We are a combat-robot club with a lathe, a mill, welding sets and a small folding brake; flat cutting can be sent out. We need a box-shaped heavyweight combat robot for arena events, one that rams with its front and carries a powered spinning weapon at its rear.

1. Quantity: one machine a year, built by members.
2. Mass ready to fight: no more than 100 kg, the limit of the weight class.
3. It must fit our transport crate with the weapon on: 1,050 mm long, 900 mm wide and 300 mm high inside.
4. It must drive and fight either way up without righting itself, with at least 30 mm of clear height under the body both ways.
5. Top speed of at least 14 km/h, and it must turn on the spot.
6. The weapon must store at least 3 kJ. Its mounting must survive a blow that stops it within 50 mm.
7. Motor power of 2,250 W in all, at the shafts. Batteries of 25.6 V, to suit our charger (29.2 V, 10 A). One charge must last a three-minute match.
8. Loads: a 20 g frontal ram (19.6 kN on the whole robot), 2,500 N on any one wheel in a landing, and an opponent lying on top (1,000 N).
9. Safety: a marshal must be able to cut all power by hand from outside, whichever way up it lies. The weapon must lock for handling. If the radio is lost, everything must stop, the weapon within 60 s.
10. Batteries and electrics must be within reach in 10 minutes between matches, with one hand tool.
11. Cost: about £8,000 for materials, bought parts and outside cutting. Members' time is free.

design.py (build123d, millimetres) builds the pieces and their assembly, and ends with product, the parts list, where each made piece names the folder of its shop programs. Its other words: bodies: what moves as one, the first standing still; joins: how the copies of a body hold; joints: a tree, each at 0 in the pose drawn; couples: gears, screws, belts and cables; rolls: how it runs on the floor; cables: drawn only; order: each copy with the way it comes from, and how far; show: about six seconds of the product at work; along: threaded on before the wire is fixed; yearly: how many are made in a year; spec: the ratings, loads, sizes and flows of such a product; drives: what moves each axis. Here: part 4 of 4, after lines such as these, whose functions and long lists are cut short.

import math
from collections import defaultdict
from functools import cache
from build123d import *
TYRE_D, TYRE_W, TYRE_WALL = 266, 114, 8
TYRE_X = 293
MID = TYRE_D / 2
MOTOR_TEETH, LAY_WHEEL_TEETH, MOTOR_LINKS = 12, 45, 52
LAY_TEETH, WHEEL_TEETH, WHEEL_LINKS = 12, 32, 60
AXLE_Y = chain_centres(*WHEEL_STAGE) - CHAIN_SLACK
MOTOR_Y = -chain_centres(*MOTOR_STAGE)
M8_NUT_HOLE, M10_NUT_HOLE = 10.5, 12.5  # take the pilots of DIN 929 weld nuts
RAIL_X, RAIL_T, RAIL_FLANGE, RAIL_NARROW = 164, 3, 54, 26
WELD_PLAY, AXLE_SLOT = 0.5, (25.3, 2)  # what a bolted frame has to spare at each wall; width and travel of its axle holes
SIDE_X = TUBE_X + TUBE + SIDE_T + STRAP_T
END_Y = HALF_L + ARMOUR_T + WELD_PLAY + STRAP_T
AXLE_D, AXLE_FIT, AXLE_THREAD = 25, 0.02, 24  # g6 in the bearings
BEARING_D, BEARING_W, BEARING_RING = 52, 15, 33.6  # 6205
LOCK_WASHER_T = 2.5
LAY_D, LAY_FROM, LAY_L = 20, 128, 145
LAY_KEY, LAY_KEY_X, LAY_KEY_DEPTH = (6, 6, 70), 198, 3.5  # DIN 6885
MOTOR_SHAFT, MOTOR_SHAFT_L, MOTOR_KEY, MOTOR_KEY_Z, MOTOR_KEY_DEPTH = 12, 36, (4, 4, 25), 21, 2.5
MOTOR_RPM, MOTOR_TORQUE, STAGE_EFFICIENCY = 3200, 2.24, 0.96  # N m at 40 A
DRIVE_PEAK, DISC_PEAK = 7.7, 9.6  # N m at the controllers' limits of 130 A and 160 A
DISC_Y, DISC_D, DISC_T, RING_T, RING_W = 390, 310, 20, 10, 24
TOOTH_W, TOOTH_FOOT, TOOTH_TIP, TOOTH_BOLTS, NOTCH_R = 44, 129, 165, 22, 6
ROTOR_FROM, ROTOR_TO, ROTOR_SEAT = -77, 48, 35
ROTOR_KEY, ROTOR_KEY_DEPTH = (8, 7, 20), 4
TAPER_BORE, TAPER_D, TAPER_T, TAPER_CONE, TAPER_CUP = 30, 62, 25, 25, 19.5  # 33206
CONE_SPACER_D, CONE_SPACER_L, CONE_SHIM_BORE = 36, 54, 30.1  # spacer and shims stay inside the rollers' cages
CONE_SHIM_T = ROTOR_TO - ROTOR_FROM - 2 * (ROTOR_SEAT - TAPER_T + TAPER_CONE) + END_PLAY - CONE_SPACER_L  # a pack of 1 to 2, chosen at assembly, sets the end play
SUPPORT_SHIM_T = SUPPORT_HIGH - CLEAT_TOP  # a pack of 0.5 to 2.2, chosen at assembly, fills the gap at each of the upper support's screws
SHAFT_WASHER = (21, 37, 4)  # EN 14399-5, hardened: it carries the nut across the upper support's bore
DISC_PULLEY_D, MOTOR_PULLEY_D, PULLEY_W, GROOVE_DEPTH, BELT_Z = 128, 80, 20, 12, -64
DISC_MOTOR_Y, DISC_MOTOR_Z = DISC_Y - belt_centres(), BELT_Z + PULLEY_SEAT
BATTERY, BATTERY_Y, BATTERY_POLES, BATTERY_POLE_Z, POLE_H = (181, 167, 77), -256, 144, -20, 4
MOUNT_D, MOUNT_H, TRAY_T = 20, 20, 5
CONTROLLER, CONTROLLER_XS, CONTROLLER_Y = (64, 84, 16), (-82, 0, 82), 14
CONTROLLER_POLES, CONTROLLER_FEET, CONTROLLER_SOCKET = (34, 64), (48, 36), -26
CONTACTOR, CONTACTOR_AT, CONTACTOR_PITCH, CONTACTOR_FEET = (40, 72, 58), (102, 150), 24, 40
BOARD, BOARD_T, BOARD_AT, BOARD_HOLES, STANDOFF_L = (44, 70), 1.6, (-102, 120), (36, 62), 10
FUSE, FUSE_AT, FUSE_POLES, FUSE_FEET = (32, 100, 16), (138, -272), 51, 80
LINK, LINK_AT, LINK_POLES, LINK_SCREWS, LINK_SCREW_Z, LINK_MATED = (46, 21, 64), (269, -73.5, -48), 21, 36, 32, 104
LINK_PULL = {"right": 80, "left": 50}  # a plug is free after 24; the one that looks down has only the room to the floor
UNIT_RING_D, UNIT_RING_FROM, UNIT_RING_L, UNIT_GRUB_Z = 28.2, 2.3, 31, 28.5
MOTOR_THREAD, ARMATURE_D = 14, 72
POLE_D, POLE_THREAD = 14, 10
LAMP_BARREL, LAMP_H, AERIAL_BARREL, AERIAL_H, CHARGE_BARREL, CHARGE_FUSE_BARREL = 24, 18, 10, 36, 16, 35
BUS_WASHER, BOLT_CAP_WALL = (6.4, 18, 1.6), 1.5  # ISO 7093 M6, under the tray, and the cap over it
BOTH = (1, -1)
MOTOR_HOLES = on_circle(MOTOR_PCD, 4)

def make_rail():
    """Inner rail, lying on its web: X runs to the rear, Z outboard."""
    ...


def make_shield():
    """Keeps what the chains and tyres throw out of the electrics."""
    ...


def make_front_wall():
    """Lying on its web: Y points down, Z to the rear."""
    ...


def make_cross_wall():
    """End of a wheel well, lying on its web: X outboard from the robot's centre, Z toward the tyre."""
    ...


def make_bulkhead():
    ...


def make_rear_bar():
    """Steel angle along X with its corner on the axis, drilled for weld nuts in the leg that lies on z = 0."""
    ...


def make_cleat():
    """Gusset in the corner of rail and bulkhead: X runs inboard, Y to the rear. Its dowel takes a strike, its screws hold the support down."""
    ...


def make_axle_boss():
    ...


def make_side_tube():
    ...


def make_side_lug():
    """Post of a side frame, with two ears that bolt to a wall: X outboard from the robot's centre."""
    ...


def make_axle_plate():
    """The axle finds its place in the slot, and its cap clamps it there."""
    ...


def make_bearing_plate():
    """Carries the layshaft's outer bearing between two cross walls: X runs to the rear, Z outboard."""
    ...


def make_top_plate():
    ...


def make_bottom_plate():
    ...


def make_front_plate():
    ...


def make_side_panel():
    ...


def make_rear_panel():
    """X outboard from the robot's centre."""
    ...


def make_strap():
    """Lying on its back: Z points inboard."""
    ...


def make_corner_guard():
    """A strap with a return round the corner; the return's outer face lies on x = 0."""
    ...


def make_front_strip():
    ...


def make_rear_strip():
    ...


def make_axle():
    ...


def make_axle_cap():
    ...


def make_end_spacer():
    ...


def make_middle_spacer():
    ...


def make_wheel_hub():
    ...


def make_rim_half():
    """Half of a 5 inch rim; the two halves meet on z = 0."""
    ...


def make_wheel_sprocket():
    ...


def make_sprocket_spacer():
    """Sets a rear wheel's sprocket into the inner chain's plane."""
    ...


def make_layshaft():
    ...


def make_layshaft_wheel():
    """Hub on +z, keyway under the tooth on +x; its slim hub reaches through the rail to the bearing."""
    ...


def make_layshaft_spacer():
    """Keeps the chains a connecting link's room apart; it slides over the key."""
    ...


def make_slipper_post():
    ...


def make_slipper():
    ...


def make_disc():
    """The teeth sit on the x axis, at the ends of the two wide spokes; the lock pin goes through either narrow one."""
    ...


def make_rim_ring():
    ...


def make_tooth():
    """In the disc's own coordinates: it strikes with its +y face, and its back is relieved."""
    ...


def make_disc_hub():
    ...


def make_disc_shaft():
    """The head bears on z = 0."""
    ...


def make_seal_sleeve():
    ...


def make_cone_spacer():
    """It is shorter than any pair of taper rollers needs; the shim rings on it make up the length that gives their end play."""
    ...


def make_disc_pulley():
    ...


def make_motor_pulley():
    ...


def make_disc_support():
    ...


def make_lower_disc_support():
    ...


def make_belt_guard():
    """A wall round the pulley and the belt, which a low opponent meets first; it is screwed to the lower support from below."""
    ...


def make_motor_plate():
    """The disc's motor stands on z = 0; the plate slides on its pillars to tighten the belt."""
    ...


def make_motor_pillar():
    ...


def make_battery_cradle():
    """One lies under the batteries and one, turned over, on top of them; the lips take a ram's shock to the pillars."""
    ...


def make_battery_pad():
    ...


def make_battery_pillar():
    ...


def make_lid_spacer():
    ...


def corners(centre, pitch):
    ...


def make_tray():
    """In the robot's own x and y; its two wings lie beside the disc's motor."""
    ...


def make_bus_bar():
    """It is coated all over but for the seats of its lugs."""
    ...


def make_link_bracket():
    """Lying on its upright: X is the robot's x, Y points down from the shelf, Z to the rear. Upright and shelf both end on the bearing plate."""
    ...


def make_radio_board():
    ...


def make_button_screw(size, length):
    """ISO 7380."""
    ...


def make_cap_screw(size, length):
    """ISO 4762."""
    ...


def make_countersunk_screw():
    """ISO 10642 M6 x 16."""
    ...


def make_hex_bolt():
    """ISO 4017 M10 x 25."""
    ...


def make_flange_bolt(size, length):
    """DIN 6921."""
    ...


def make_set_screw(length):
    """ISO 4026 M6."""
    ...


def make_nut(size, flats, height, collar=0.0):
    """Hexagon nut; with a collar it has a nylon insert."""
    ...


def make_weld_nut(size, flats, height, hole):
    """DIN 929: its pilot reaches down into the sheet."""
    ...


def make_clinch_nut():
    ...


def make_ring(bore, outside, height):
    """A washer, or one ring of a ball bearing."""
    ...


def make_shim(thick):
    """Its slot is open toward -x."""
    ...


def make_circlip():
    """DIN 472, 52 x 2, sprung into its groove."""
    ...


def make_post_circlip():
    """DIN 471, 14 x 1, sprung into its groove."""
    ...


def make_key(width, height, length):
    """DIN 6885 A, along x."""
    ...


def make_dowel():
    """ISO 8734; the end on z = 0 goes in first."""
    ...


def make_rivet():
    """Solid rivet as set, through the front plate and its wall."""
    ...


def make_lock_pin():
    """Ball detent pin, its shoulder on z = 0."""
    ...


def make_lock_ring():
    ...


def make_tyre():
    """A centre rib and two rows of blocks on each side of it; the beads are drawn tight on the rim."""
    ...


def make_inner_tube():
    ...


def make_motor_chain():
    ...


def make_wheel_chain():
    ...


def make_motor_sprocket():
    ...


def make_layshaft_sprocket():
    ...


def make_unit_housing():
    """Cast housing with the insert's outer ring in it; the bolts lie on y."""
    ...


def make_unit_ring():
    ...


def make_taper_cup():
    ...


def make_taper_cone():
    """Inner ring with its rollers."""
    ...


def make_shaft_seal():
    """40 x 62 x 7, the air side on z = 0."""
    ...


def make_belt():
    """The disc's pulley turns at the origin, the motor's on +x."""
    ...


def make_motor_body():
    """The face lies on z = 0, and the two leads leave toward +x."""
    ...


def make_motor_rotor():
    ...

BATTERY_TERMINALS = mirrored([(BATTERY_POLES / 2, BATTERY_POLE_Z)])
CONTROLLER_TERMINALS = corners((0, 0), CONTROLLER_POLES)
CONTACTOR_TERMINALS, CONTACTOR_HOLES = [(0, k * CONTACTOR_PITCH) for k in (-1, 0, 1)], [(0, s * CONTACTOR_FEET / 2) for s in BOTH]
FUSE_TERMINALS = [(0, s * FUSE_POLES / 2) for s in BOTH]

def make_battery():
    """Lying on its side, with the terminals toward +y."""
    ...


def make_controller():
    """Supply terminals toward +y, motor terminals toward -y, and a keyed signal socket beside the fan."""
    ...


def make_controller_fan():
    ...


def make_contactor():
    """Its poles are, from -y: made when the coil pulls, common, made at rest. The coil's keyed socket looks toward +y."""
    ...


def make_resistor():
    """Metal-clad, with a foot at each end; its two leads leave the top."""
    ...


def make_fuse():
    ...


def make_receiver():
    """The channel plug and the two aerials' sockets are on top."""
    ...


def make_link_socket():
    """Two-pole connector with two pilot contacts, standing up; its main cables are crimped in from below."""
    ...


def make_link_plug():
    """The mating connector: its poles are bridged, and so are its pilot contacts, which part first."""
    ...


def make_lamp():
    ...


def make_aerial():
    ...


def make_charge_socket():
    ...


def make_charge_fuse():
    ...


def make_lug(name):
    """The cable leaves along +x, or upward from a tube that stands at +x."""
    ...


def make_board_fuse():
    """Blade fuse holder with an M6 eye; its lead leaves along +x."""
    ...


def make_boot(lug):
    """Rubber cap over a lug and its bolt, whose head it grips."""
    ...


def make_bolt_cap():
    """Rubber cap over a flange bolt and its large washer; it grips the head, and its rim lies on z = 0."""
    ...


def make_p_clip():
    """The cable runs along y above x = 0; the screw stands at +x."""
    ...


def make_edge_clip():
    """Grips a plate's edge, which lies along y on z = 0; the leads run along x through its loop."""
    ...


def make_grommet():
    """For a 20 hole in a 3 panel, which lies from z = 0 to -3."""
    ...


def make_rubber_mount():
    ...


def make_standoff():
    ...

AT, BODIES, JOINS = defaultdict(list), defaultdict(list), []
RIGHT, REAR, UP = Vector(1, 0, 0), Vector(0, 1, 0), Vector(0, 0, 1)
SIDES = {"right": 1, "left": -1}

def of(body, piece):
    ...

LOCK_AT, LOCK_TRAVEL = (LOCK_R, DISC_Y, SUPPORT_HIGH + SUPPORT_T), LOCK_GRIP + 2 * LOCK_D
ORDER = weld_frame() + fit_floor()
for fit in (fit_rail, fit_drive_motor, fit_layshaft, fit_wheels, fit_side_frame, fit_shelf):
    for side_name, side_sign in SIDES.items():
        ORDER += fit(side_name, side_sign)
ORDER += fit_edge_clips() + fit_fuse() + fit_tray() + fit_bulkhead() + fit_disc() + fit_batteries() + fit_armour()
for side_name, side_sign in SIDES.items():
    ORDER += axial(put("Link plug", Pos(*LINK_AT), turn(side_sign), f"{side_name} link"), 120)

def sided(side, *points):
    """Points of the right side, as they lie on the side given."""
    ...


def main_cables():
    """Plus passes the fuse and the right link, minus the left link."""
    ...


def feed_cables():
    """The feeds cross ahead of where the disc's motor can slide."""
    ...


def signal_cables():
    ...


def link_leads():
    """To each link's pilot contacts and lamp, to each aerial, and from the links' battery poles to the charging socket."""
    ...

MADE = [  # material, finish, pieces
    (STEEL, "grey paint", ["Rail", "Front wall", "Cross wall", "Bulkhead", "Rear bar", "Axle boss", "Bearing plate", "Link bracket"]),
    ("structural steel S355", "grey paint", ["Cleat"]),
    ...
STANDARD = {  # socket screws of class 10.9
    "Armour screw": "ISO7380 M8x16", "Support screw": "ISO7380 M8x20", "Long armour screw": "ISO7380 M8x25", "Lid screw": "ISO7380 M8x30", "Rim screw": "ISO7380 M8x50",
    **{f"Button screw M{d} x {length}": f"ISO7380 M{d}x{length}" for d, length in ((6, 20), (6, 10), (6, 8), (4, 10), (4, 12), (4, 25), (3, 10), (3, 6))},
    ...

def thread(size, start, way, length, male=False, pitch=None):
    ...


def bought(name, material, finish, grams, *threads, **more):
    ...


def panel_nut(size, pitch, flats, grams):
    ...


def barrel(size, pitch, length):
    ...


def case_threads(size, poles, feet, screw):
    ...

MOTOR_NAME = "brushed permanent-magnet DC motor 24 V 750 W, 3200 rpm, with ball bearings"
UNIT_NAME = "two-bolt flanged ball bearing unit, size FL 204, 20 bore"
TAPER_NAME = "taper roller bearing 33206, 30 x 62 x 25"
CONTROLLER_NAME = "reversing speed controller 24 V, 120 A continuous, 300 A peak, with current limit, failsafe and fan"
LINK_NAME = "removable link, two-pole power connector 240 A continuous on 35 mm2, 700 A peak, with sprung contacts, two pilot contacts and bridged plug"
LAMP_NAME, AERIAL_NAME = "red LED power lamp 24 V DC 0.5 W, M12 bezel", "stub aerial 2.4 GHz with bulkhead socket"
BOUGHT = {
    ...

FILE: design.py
    "Unit inner ring": bought(UNIT_NAME, "bearing steel 100Cr6", "bright steel", 72, thread(6, (0, LAY_D / 2, UNIT_GRUB_Z), REAR, (UNIT_RING_D - LAY_D) / 2)),
    "Taper bearing cup": bought(TAPER_NAME, "bearing steel 100Cr6", "ground steel", 115), "Taper bearing cone": bought(TAPER_NAME, "bearing steel 100Cr6", "ground steel", 235),
    "Shaft seal": bought("rotary shaft seal 40 x 62 x 7, type A, nbr", "rubber", "black rubber", 27.1),
    "Belt": bought("V-belt A, 13 x 8, inside length 800", "rubber", "black rubber", 87, flexible=True),
    "Motor body": bought(MOTOR_NAME, "steel", "black paint", 2400, *[thread(6, (x, y, 0), -UP, MOTOR_THREAD) for x, y in MOTOR_HOLES]),
    "Motor rotor": bought(MOTOR_NAME, "steel", "bright steel", 1400),
    "Battery": bought("high-rate LiFePO4 battery 12.8 V 20 Ah, 200 A continuous, 500 A for 10 s, with protection board, balancer and thermistor, M6 terminals", "ABS", "dark grey plastic", 3200,
                      *[thread(6, (x, BATTERY[1] / 2 + POLE_H, z), -REAR, POLE_THREAD) for x, z in BATTERY_TERMINALS]),
    "Controller": bought(CONTROLLER_NAME, "aluminium", "aluminium", 190, *case_threads(CONTROLLER, CONTROLLER_TERMINALS, corners((0, 0), CONTROLLER_FEET), 4)),
    "Controller fan": bought(CONTROLLER_NAME, "PBT-GF30", "black plastic", 15),
    "Contactor": bought("sealed changeover contactor 24 V coil 4 W, 100 A continuous, 300 A peak", "PA6-GF30", "black plastic", 400, *case_threads(CONTACTOR, CONTACTOR_TERMINALS, CONTACTOR_HOLES, 4)),
    "Braking resistor": bought("metal-clad braking resistor 0.68 ohm, 6 kJ pulse, with leads", "aluminium", "aluminium", 85),
    "Fuse": bought("bolt-down slow fuse 32 V 225 A in its holder", "PA6-GF30", "black plastic", 90, *case_threads(FUSE, FUSE_TERMINALS, [(0, s * FUSE_FEET / 2) for s in BOTH], 6)),
    "Receiver": bought("radio receiver 2.4 GHz, 6 channels, 5 V, with two aerial sockets and failsafe", "ABS", "black plastic", 14),
    "Link socket": bought(LINK_NAME, "PC", "red plastic", 80), "Link plug": bought(LINK_NAME, "PC", "red plastic", 90),
    "Lamp": bought(LAMP_NAME, "brass, nickel-plated", "red plastic", 13, barrel(12, 1, LAMP_BARREL - 2)),
    "Aerial": bought(AERIAL_NAME, "TPE", "black plastic", 6, barrel(6, 0.75, AERIAL_BARREL)),
    "Charge socket": bought("keyed two-pole charging socket 32 V 16 A, M16 panel mount, shrouded contacts, with cap", "PA6-GF30", "black plastic", 12, barrel(16, 1, CHARGE_BARREL - 4)),
    "Charge fuse": bought("panel fuse holder M12 with a fuse 5 x 20, 32 V 15 A", "PA6-GF30", "black plastic", 8, barrel(12, 1, CHARGE_FUSE_BARREL / 2)),
    "Panel nut M16": panel_nut(16, 1, 18, 1.4), "Panel nut M12": panel_nut(12, 1, 14, 1.1), "Aerial nut": panel_nut(6, 0.75, 8, 0.5),
    "Main lug": bought("tubular cable lug 35 mm2, M6", "copper, tinned", "tin", 14),
    "Upright main lug": bought("right-angle tubular cable lug 35 mm2, M6", "copper, tinned", "tin", 18),
    "Angled lug": bought("right-angle tubular cable lug 10 mm2, M6", "copper, tinned", "tin", 5),
    "Twin lug": bought("right-angle tubular cable lug 16 mm2, M6", "copper, tinned", "tin", 7),
    "Small lug": bought("tubular cable lug 0.25 to 1.5 mm2, M6", "copper, tinned", "tin", 2),
    "Board fuse": bought("bolt-on holder with an M6 eye and a mini blade fuse 32 V 3 A", "copper, tinned", "black plastic", 12),
    "Main boot": bought("insulating boot for an M6 terminal, 35 mm2 cable", "rubber", "black rubber", 4),
    "Upright main boot": bought("insulating boot for an M6 terminal with a right-angle lug, 35 mm2 cable", "rubber", "black rubber", 4),
    "Angled boot": bought("insulating boot for an M6 terminal with a right-angle lug, 10 to 16 mm2 cable", "rubber", "black rubber", 2.5),
    "Terminal cap": bought("insulating cap for an M6 terminal", "rubber", "black rubber", 1.3),
    "Bolt cap": bought("insulating cap for an M6 hexagon head on a washer of 18", "rubber", "black rubber", 2.5),
    "P-clip": bought("nylon P-clip 8 mm, 10 wide, M4, black", "pa6", "black plastic", 0.75, flexible=True),
    "Edge clip": bought("cable edge clip for 3 mm plate, 8 mm loop", "pa6", "black plastic", 1, flexible=True),
    "Post circlip": bought("shaft circlip DIN 471 14 x 1, groove 13.4 x 1.1", "spring steel", "blackened spring steel", 0.65, flexible=True),
    "Lock washer M8": bought("pair of wedge-locking washers DIN 25201 M8, 8.7 x 13.5 x 2.5", "steel", "zinc steel", 1.5),
    "Lock washer M10": bought("pair of wedge-locking washers DIN 25201 M10, 10.7 x 16.6 x 2.5", "steel", "zinc steel", 2.2),
    "Grommet": bought("cable grommet, 12 bore, for a 20 hole in 3 mm sheet", "rubber", "black rubber", 4, flexible=True),
    "Rubber mount": bought("rubber buffer mount 20 x 20 M6, two tapped holes", "rubber", "black rubber", 17, thread(6, (0, 0, 0), UP, 6), thread(6, (0, 0, MOUNT_H), -UP, 6)),
    "Standoff": bought("brass spacer M3 x 10, tapped through, 5.5 across flats", "brass", "brass", 1.8, thread(3, (0, 0, 0), UP, STANDOFF_L)),
}


# ======================================================================== joints and drives

DRIVE_RATIO = LAY_WHEEL_TEETH / MOTOR_TEETH * WHEEL_TEETH / LAY_TEETH
DISC_RATIO = DISC_PULLEY_D / MOTOR_PULLEY_D


def hinge(body, x, y, z, axis):
    return {"name": body, "type": "hinge", "on": "frame", "moves": body, "at": [x, y, MID + z], "axis": list(axis)}


def couple(follows, drive, ratio, follower, driver, belt):
    return {"follows": follows, "drive": drive, "ratio": ratio, "between": [follower, driver], "belt": belt}


def drive(joint, motor, peak, ratio, stages):
    gain = ratio * STAGE_EFFICIENCY ** stages
    return {"joint": joint, "by": [f"Motor body-{motor}", f"Motor rotor-{motor}"], "rated": round(MOTOR_TORQUE * gain, 1), "peak": round(peak * gain), "speed": round(6 * MOTOR_RPM / ratio)}


def slide(body, at, axis, travel, **more):
    return {"name": body, "type": "slide", "on": "frame", "moves": body, "at": list(Vector(at) + MID * UP), "axis": list(axis), "range": [0, travel], **more}


JOINTS, COUPLES, DRIVES, WHEELS = [], [], [], []
for number, (side_name, side_sign) in enumerate(SIDES.items(), 1):
    front, rear, layshaft, motor = (f"{side_name} {body}" for body in ("front wheel", "rear wheel", "layshaft", "motor"))
    pinion = f"Layshaft sprocket-{number}"
    JOINTS += [hinge(body, side_sign * x, y, 0, RIGHT) for body, x, y in ((front, TYRE_X, -AXLE_Y), (rear, TYRE_X, AXLE_Y), (layshaft, LAY_KEY_X, 0), (motor, RAIL_X, MOTOR_Y))]
    COUPLES += [couple(layshaft, front, WHEEL_TEETH / LAY_TEETH, pinion, *of(front, "Wheel sprocket"), f"Wheel chain-{2 * number - 1}"),
                couple(rear, layshaft, LAY_TEETH / WHEEL_TEETH, *of(rear, "Wheel sprocket"), pinion, f"Wheel chain-{2 * number}"),
                couple(motor, layshaft, LAY_WHEEL_TEETH / MOTOR_TEETH, *of(motor, "Motor sprocket"), *of(layshaft, "Layshaft wheel"), f"Motor chain-{number}")]
    JOINTS.append(slide(f"{side_name} link", *sided(side_sign, LINK_AT), side_sign * UP, LINK_PULL[side_name], comes_out=True, holds_by=[f"Link socket-{number}", f"Link plug-{number}"]))
    DRIVES.append(drive(front, number, DRIVE_PEAK, DRIVE_RATIO, 2))
    WHEELS += [[body, *of(body, "Tyre")] for body in (front, rear)]
JOINTS += [slide("lock", LOCK_AT, UP, LOCK_TRAVEL, loose=True), hinge("disc", 0, DISC_Y, 0, UP), hinge("disc motor", 0, DISC_MOTOR_Y, 0, UP)]
COUPLES.append(couple("disc motor", "disc", DISC_RATIO, "Motor pulley-1", "Disc pulley-1", "Belt-1"))
DRIVES.append(drive("disc", 3, DISC_PEAK, DISC_RATIO, 1))


if __name__ == "__main__":
    assembly = Compound(children=[
        *[at * make_rail() for at in AT["Rail"]],  # Rail
        *[at * make_shield() for at in AT["Shield"]],  # Shield
        *[at * make_front_wall() for at in AT["Front wall"]],  # Front wall

        *[at * make_cross_wall() for at in AT["Cross wall"]],  # Cross wall
        *[at * make_bulkhead() for at in AT["Bulkhead"]],  # Bulkhead
        *[at * make_rear_bar() for at in AT["Rear bar"]],  # Rear bar
        *[at * make_cleat() for at in AT["Cleat"]],  # Cleat
        *[at * make_axle_boss() for at in AT["Axle boss"]],  # Axle boss
        *[at * make_side_tube() for at in AT["Side tube"]],  # Side tube
        *[at * make_side_lug() for at in AT["Side lug"]],  # Side lug
        *[at * make_axle_plate() for at in AT["Axle plate"]],  # Axle plate
        *[at * make_bearing_plate() for at in AT["Bearing plate"]],  # Bearing plate
        *[at * make_top_plate() for at in AT["Top plate"]],  # Top plate
        *[at * make_bottom_plate() for at in AT["Bottom plate"]],  # Bottom plate
        *[at * make_front_plate() for at in AT["Front plate"]],  # Front plate
        *[at * make_side_panel() for at in AT["Side panel"]],  # Side panel
        *[at * make_rear_panel() for at in AT["Rear panel"]],  # Rear panel
        *[at * make_strap() for at in AT["Strap"]],  # Strap
        *[at * make_corner_guard() for at in AT["Corner guard"]],  # Corner guard
        *[at * make_front_strip() for at in AT["Front strip"]],  # Front strip
        *[at * make_rear_strip() for at in AT["Rear strip"]],  # Rear strip
        *[at * make_axle() for at in AT["Axle"]],  # Axle
        *[at * make_axle_cap() for at in AT["Axle cap"]],  # Axle cap
        *[at * make_end_spacer() for at in AT["End spacer"]],  # End spacer
        *[at * make_middle_spacer() for at in AT["Middle spacer"]],  # Middle spacer
        *[at * make_wheel_hub() for at in AT["Wheel hub"]],  # Wheel hub
        *[at * make_rim_half() for at in AT["Rim half"]],  # Rim half
        *[at * make_wheel_sprocket() for at in AT["Wheel sprocket"]],  # Wheel sprocket
        *[at * make_sprocket_spacer() for at in AT["Sprocket spacer"]],  # Sprocket spacer
        *[at * make_layshaft() for at in AT["Layshaft"]],  # Layshaft
        *[at * make_layshaft_spacer() for at in AT["Layshaft spacer"]],  # Layshaft spacer
        *[at * make_slipper_post() for at in AT["Slipper post"]],  # Slipper post
        *[at * make_slipper() for at in AT["Slipper"]],  # Slipper
        *[at * make_disc() for at in AT["Disc"]],  # Disc
        *[at * make_rim_ring() for at in AT["Rim ring"]],  # Rim ring
        *[at * make_tooth() for at in AT["Tooth"]],  # Tooth
        *[at * make_disc_hub() for at in AT["Disc hub"]],  # Disc hub
        *[at * make_disc_shaft() for at in AT["Disc shaft"]],  # Disc shaft
        *[at * make_seal_sleeve() for at in AT["Seal sleeve"]],  # Seal sleeve
        *[at * make_cone_spacer() for at in AT["Cone spacer"]],  # Cone spacer
        *[at * make_disc_pulley() for at in AT["Disc pulley"]],  # Disc pulley
        *[at * make_motor_pulley() for at in AT["Motor pulley"]],  # Motor pulley
        *[at * make_disc_support() for at in AT["Disc support"]],  # Disc support
        *[at * make_lower_disc_support() for at in AT["Lower disc support"]],  # Lower disc support
        *[at * make_belt_guard() for at in AT["Belt guard"]],  # Belt guard
        *[at * make_motor_plate() for at in AT["Motor plate"]],  # Motor plate
        *[at * make_motor_pillar() for at in AT["Motor pillar"]],  # Motor pillar
        *[at * make_battery_cradle() for at in AT["Battery cradle"]],  # Battery cradle
        *[at * make_battery_pad() for at in AT["Battery pad"]],  # Battery pad
        *[at * make_battery_pillar() for at in AT["Battery pillar"]],  # Battery pillar
        *[at * make_lid_spacer() for at in AT["Lid spacer"]],  # Lid spacer
        *[at * make_tray() for at in AT["Tray"]],  # Tray
        *[at * make_bus_bar() for at in AT["Bus bar"]],  # Bus bar
        *[at * make_link_bracket() for at in AT["Link bracket"]],  # Link bracket
        *[at * make_radio_board() for at in AT["Radio board"]],  # Radio board
        *[at * make_tyre() for at in AT["Tyre"]],  # Tyre
        *[at * make_inner_tube() for at in AT["Inner tube"]],  # Inner tube
        *[at * make_motor_body() for at in AT["Motor body"]],  # Motor body
        *[at * make_motor_rotor() for at in AT["Motor rotor"]],  # Motor rotor
        *[at * make_motor_sprocket() for at in AT["Motor sprocket"]],  # Motor sprocket
        *[at * make_layshaft_wheel() for at in AT["Layshaft wheel"]],  # Layshaft wheel
        *[at * make_layshaft_sprocket() for at in AT["Layshaft sprocket"]],  # Layshaft sprocket
        *[at * make_unit_housing() for at in AT["Unit housing"]],  # Unit housing
        *[at * make_shaft_seal() for at in AT["Shaft seal"]],  # Shaft seal
        *[at * make_belt() for at in AT["Belt"]],  # Belt
        *[at * make_circlip() for at in AT["Circlip"]],  # Circlip
        *[at * make_post_circlip() for at in AT["Post circlip"]],  # Post circlip
        *[at * make_battery() for at in AT["Battery"]],  # Battery
        *[at * make_controller() for at in AT["Controller"]],  # Controller
        *[at * make_controller_fan() for at in AT["Controller fan"]],  # Controller fan
        *[at * make_contactor() for at in AT["Contactor"]],  # Contactor
        *[at * make_resistor() for at in AT["Braking resistor"]],  # Braking resistor
        *[at * make_fuse() for at in AT["Fuse"]],  # Fuse
        *[at * make_receiver() for at in AT["Receiver"]],  # Receiver
        *[at * make_link_socket() for at in AT["Link socket"]],  # Link socket
        *[at * make_link_plug() for at in AT["Link plug"]],  # Link plug
        *[at * make_lamp() for at in AT["Lamp"]],  # Lamp
        *[at * make_aerial() for at in AT["Aerial"]],  # Aerial
        *[at * make_charge_socket() for at in AT["Charge socket"]],  # Charge socket
        *[at * make_charge_fuse() for at in AT["Charge fuse"]],  # Charge fuse
        *[at * make_lock_pin() for at in AT["Lock pin"]],  # Lock pin
        *[at * make_lock_ring() for at in AT["Lock ring"]],  # Lock ring
        *[at * make_dowel() for at in AT["Dowel"]],  # Dowel
        *[at * make_rivet() for at in AT["Rivet"]],  # Rivet
        *[at * make_board_fuse() for at in AT["Board fuse"]],  # Board fuse
        *[at * make_p_clip() for at in AT["P-clip"]],  # P-clip
        *[at * make_edge_clip() for at in AT["Edge clip"]],  # Edge clip
        *[at * make_grommet() for at in AT["Grommet"]],  # Grommet
        *[at * make_rubber_mount() for at in AT["Rubber mount"]],  # Rubber mount
        *[at * make_standoff() for at in AT["Standoff"]],  # Standoff
        *[at * make_countersunk_screw() for at in AT["Countersunk screw"]],  # Countersunk screw
        *[at * make_hex_bolt() for at in AT["Hex bolt"]],  # Hex bolt
        *[at * make_clinch_nut() for at in AT["Clinch nut"]],  # Clinch nut
        *[at * make_unit_ring() for at in AT["Unit inner ring"]],  # Unit inner ring
        *[at * make_taper_cup() for at in AT["Taper bearing cup"]],  # Taper bearing cup
        *[at * make_taper_cone() for at in AT["Taper bearing cone"]],  # Taper bearing cone
        *[at * make_ring(AXLE_D, BEARING_RING, BEARING_W) for at in AT["Wheel bearing inner ring"]],  # Wheel bearing inner ring
        *[at * make_ring(BEARING_RING + 0.1, BEARING_D, BEARING_W) for at in AT["Wheel bearing outer ring"]],  # Wheel bearing outer ring
        *[at * make_motor_chain() for at in AT["Motor chain"]],  # Motor chain
        *[at * make_wheel_chain() for at in AT["Wheel chain"]],  # Wheel chain
        *[at * make_key(*MOTOR_KEY) for at in AT["Motor key"]],  # Motor key
        *[at * make_key(*LAY_KEY) for at in AT["Layshaft key"]],  # Layshaft key
        *[at * make_key(*ROTOR_KEY) for at in AT["Disc key"]],  # Disc key
        *[at * make_lug("Main lug") for at in AT["Main lug"]],  # Main lug
        *[at * make_lug("Upright main lug") for at in AT["Upright main lug"]],  # Upright main lug
        *[at * make_lug("Angled lug") for at in AT["Angled lug"]],  # Angled lug
        *[at * make_lug("Twin lug") for at in AT["Twin lug"]],  # Twin lug
        *[at * make_lug("Small lug") for at in AT["Small lug"]],  # Small lug
        *[at * make_boot("Main lug") for at in AT["Main boot"]],  # Main boot
        *[at * make_boot("Upright main lug") for at in AT["Upright main boot"]],  # Upright main boot
        *[at * make_boot("Twin lug") for at in AT["Angled boot"]],  # Angled boot
        *[at * make_boot("Small lug") for at in AT["Terminal cap"]],  # Terminal cap
        *[at * make_bolt_cap() for at in AT["Bolt cap"]],  # Bolt cap
        *[at * make_button_screw(8, 16) for at in AT["Armour screw"]],  # Armour screw
        *[at * make_button_screw(8, 20) for at in AT["Support screw"]],  # Support screw
        *[at * make_button_screw(8, 25) for at in AT["Long armour screw"]],  # Long armour screw
        *[at * make_button_screw(8, 30) for at in AT["Lid screw"]],  # Lid screw
        *[at * make_button_screw(8, 50) for at in AT["Rim screw"]],  # Rim screw
        *[at * make_button_screw(6, 20) for at in AT["Button screw M6 x 20"]],  # Button screw M6 x 20
        *[at * make_button_screw(6, 10) for at in AT["Button screw M6 x 10"]],  # Button screw M6 x 10
        *[at * make_button_screw(6, 8) for at in AT["Button screw M6 x 8"]],  # Button screw M6 x 8
        *[at * make_button_screw(4, 10) for at in AT["Button screw M4 x 10"]],  # Button screw M4 x 10
        *[at * make_button_screw(4, 12) for at in AT["Button screw M4 x 12"]],  # Button screw M4 x 12
        *[at * make_button_screw(4, 25) for at in AT["Button screw M4 x 25"]],  # Button screw M4 x 25
        *[at * make_button_screw(3, 10) for at in AT["Button screw M3 x 10"]],  # Button screw M3 x 10
        *[at * make_button_screw(3, 6) for at in AT["Button screw M3 x 6"]],  # Button screw M3 x 6
        *[at * make_cap_screw(6, 16) for at in AT["Cap screw M6 x 16"]],  # Cap screw M6 x 16
        *[at * make_cap_screw(8, 20) for at in AT["Cap screw M8 x 20"]],  # Cap screw M8 x 20
        *[at * make_cap_screw(8, 45) for at in AT["Cap screw M8 x 45"]],  # Cap screw M8 x 45
        *[at * make_cap_screw(10, 35) for at in AT["Cap screw M10 x 35"]],  # Cap screw M10 x 35
        *[at * make_flange_bolt(6, 10) for at in AT["Flange bolt M6 x 10"]],  # Flange bolt M6 x 10
        *[at * make_flange_bolt(6, 12) for at in AT["Flange bolt M6 x 12"]],  # Flange bolt M6 x 12
        *[at * make_flange_bolt(6, 16) for at in AT["Flange bolt M6 x 16"]],  # Flange bolt M6 x 16
        *[at * make_flange_bolt(8, 20) for at in AT["Flange bolt M8 x 20"]],  # Flange bolt M8 x 20
        *[at * make_set_screw(6) for at in AT["Set screw"]],  # Set screw
        *[at * make_set_screw(12) for at in AT["Long set screw"]],  # Long set screw
        *[at * make_weld_nut(8, 14, 6.5, M8_NUT_HOLE) for at in AT["Weld nut M8"]],  # Weld nut M8
        *[at * make_weld_nut(10, 17, 8, M10_NUT_HOLE) for at in AT["Weld nut M10"]],  # Weld nut M10
        *[at * make_nut(8, 13, 6.8, 2.4) for at in AT["Lock nut M8"]],  # Lock nut M8
        *[at * make_nut(6, 10, 5.2, 1.8) for at in AT["Lock nut M6"]],  # Lock nut M6
        *[at * make_nut(4, 7, 3.2, 1.8) for at in AT["Lock nut M4"]],  # Lock nut M4
        *[at * make_nut(20, 30, 18, 6) for at in AT["Shaft nut"]],  # Shaft nut
        *[at * make_nut(16, 18, 2) for at in AT["Panel nut M16"]],  # Panel nut M16
        *[at * make_nut(12, 14, 2) for at in AT["Panel nut M12"]],  # Panel nut M12
        *[at * make_nut(6, 8, 2) for at in AT["Aerial nut"]],  # Aerial nut
        *[at * make_ring(10.5, 20, 2) for at in AT["Washer M10"]],  # Washer M10
        *[at * make_ring(*SHAFT_WASHER) for at in AT["Washer M20"]],  # Washer M20
        *[at * make_shim(WELD_PLAY) for at in AT["Shim"]],  # Shim
        *[at * make_shim(SUPPORT_SHIM_T) for at in AT["Support shim"]],  # Support shim
        *[at * make_ring(CONE_SHIM_BORE, CONE_SPACER_D, CONE_SHIM_T) for at in AT["Cone shim"]],  # Cone shim
        *[at * make_ring(8.4, 24, 2) for at in AT["Large washer M8"]],  # Large washer M8
        *[at * make_ring(*BUS_WASHER) for at in AT["Large washer M6"]],  # Large washer M6
        *[at * make_ring(4.3, 9, 0.8) for at in AT["Washer M4"]],  # Washer M4
        *[at * make_ring(8.7, 13.5, LOCK_WASHER_T) for at in AT["Lock washer M8"]],  # Lock washer M8
        *[at * make_ring(10.7, 16.6, LOCK_WASHER_T) for at in AT["Lock washer M10"]],  # Lock washer M10
    ])

product = {
    "name": "Combat robot",
    "yearly": 1,
    "pieces": {
        **{name: {"folder": name.lower().replace(" ", "_"), "material": material, "finish": finish} for material, finish, names in MADE for name in names},
        **{name: {"bought": standard, "finish": "zinc steel"} for name, standard in STANDARD.items()},
        **BOUGHT,
    },
    "bodies": BODIES,
    # Screws through polycarbonate (the tray and the link sockets) have a dry nylon patch, since liquid thread lock cracks it
    # Every other screw with no lock nut or lock washer, set screws too, also takes medium thread-locking compound, which is no join here
    "joins": JOINS,
    # The drive motors (8 mm), the disc's motor (35 mm) and the slippers (36 mm) are set in slots and bolted tight; they count as frame
    "joints": JOINTS,
    "couples": COUPLES,
    # Each side's motor drives both of its wheels; the whole side's torque stands at the front wheel
    "drives": DRIVES,
    "rolls": {"along": [0, -1, 0], "wheels": WHEELS},
    # Rails: 25.6 V from the two LiFePO4 batteries in series, 200 A continuous, 500 A for 10 s. Plus passes a 225 A slow fuse and the right link, minus the left link, to the two bus bars;
    #        35 mm2 silicone cable and links, 240 A continuous. The limits add up to 420 A, which the fuse bears for about 20 s; a push takes 215 A, and the disc is up to speed in 4 s.
    #        Either link is the stop, so that one is in reach whichever way up the robot lies: it cuts all three drives, and its pilot contacts cut the radio board.
    #        24 V to the radio board through a 3 A fuse on the + bar, in 0.33 mm2 leads; behind both links' pilot contacts and a 1 A fuse, the board's regulator gives 5 V 0.5 A.
    # Right and left drive motors, 750 W, 40 A rated, 130 A peak: the right and the left controller, two 10 mm2 leads each; each controller has two 10 mm2 feeds from the bars.
    # Disc motor, the same, 160 A peak: the disc controller, two 10 mm2 leads, of which one passes the changeover contactor. The controller itself is never parted from the bars.
    # Contactor coil, 24 V 0.17 A: the board's MOSFET, with a diode across it; a two-core lead. It drops when the radio's pulses stop or a link is pulled:
    #        the motor is then off its controller and across the 0.68 ohm resistor, in 6 mm2 leads, which brakes the disc to rest in about 25 s.
    # Controllers' inputs: one two-core lead each, pulse and ground, from one seven-way plug on the board. Their fans are fed inside them. The wheels brake electrically; there are no encoders.
    # Receiver, 5 V: plus, minus and a four-core signal lead from the board, and a coaxial lead to each aerial.
    # Each link: a four-core lead from the board, two cores for its pilot contacts and two that go on to its power lamp, 24 V 20 mA, which is fed ahead of the pilots and the board's fuse.
    # Charging socket, 29.2 V 10 A, under the top plate's oval: 1.5 mm2 leads from the battery poles of the two links, plus through a 15 A fuse; it works with both links out.
    # The frame carries no current, every terminal has a boot, and the bus bars' bolts have caps. No two of the board's plugs are alike: the right link's has four ways, the left link's five.
    # Cables are threaded through their grommets and clips before their lugs are crimped on; the order lists only the lugs
    "cables": main_cables() + feed_cables() + signal_cables() + link_leads(),
    "order": ORDER,
    "show": [
        {"move": {"lock": LOCK_TRAVEL}, "seconds": 0.6},
        {"move": {"disc": 720}, "seconds": 1.2},
        {"move": {"roll": 700, "disc": 2160}, "seconds": 1.8},
        {"move": {"roll": -300, "disc": 4320}, "seconds": 2},
        {"move": {"roll": 0, "disc": 5040}, "seconds": 1},
    ],
    "spec": {
        "grams": 100000,  # an estimate: the limit of its weight class; 1050 of it are cables
        "size": [2 * SIDE_X, END_Y + DISC_Y + TOOTH_TIP, TYRE_D],
        "volts": 25.6,
        "watts": 3 * 750,  # at the motors' shafts
        "run_hours": 3 / 60,  # one match
        "loads": [{"on": "Battery-2", "newtons": 1000, "way": [0, 1, 0]},  # 20 g in a ram
                  {"on": "Disc shaft-1", "newtons": 75000, "way": [1, 0, 0], "at": [0, DISC_Y, MID + ROTOR_TO - ROTOR_SEAT + TAPER_T / 2]},  # a tooth strikes: 3.7 kJ in 50 mm
                  {"on": "Axle-1", "newtons": 2500, "way": [0, 0, 1]},  # a landing that flattens the tyre to the bottom plate
                  {"on": "Front plate-1", "newtons": 19600, "way": [0, 1, 0]},  # the same ram, on the whole robot
                  {"on": "Top plate-1", "newtons": 1000, "way": [0, 0, -1]}],  # an opponent of equal weight lies on top
    },
}
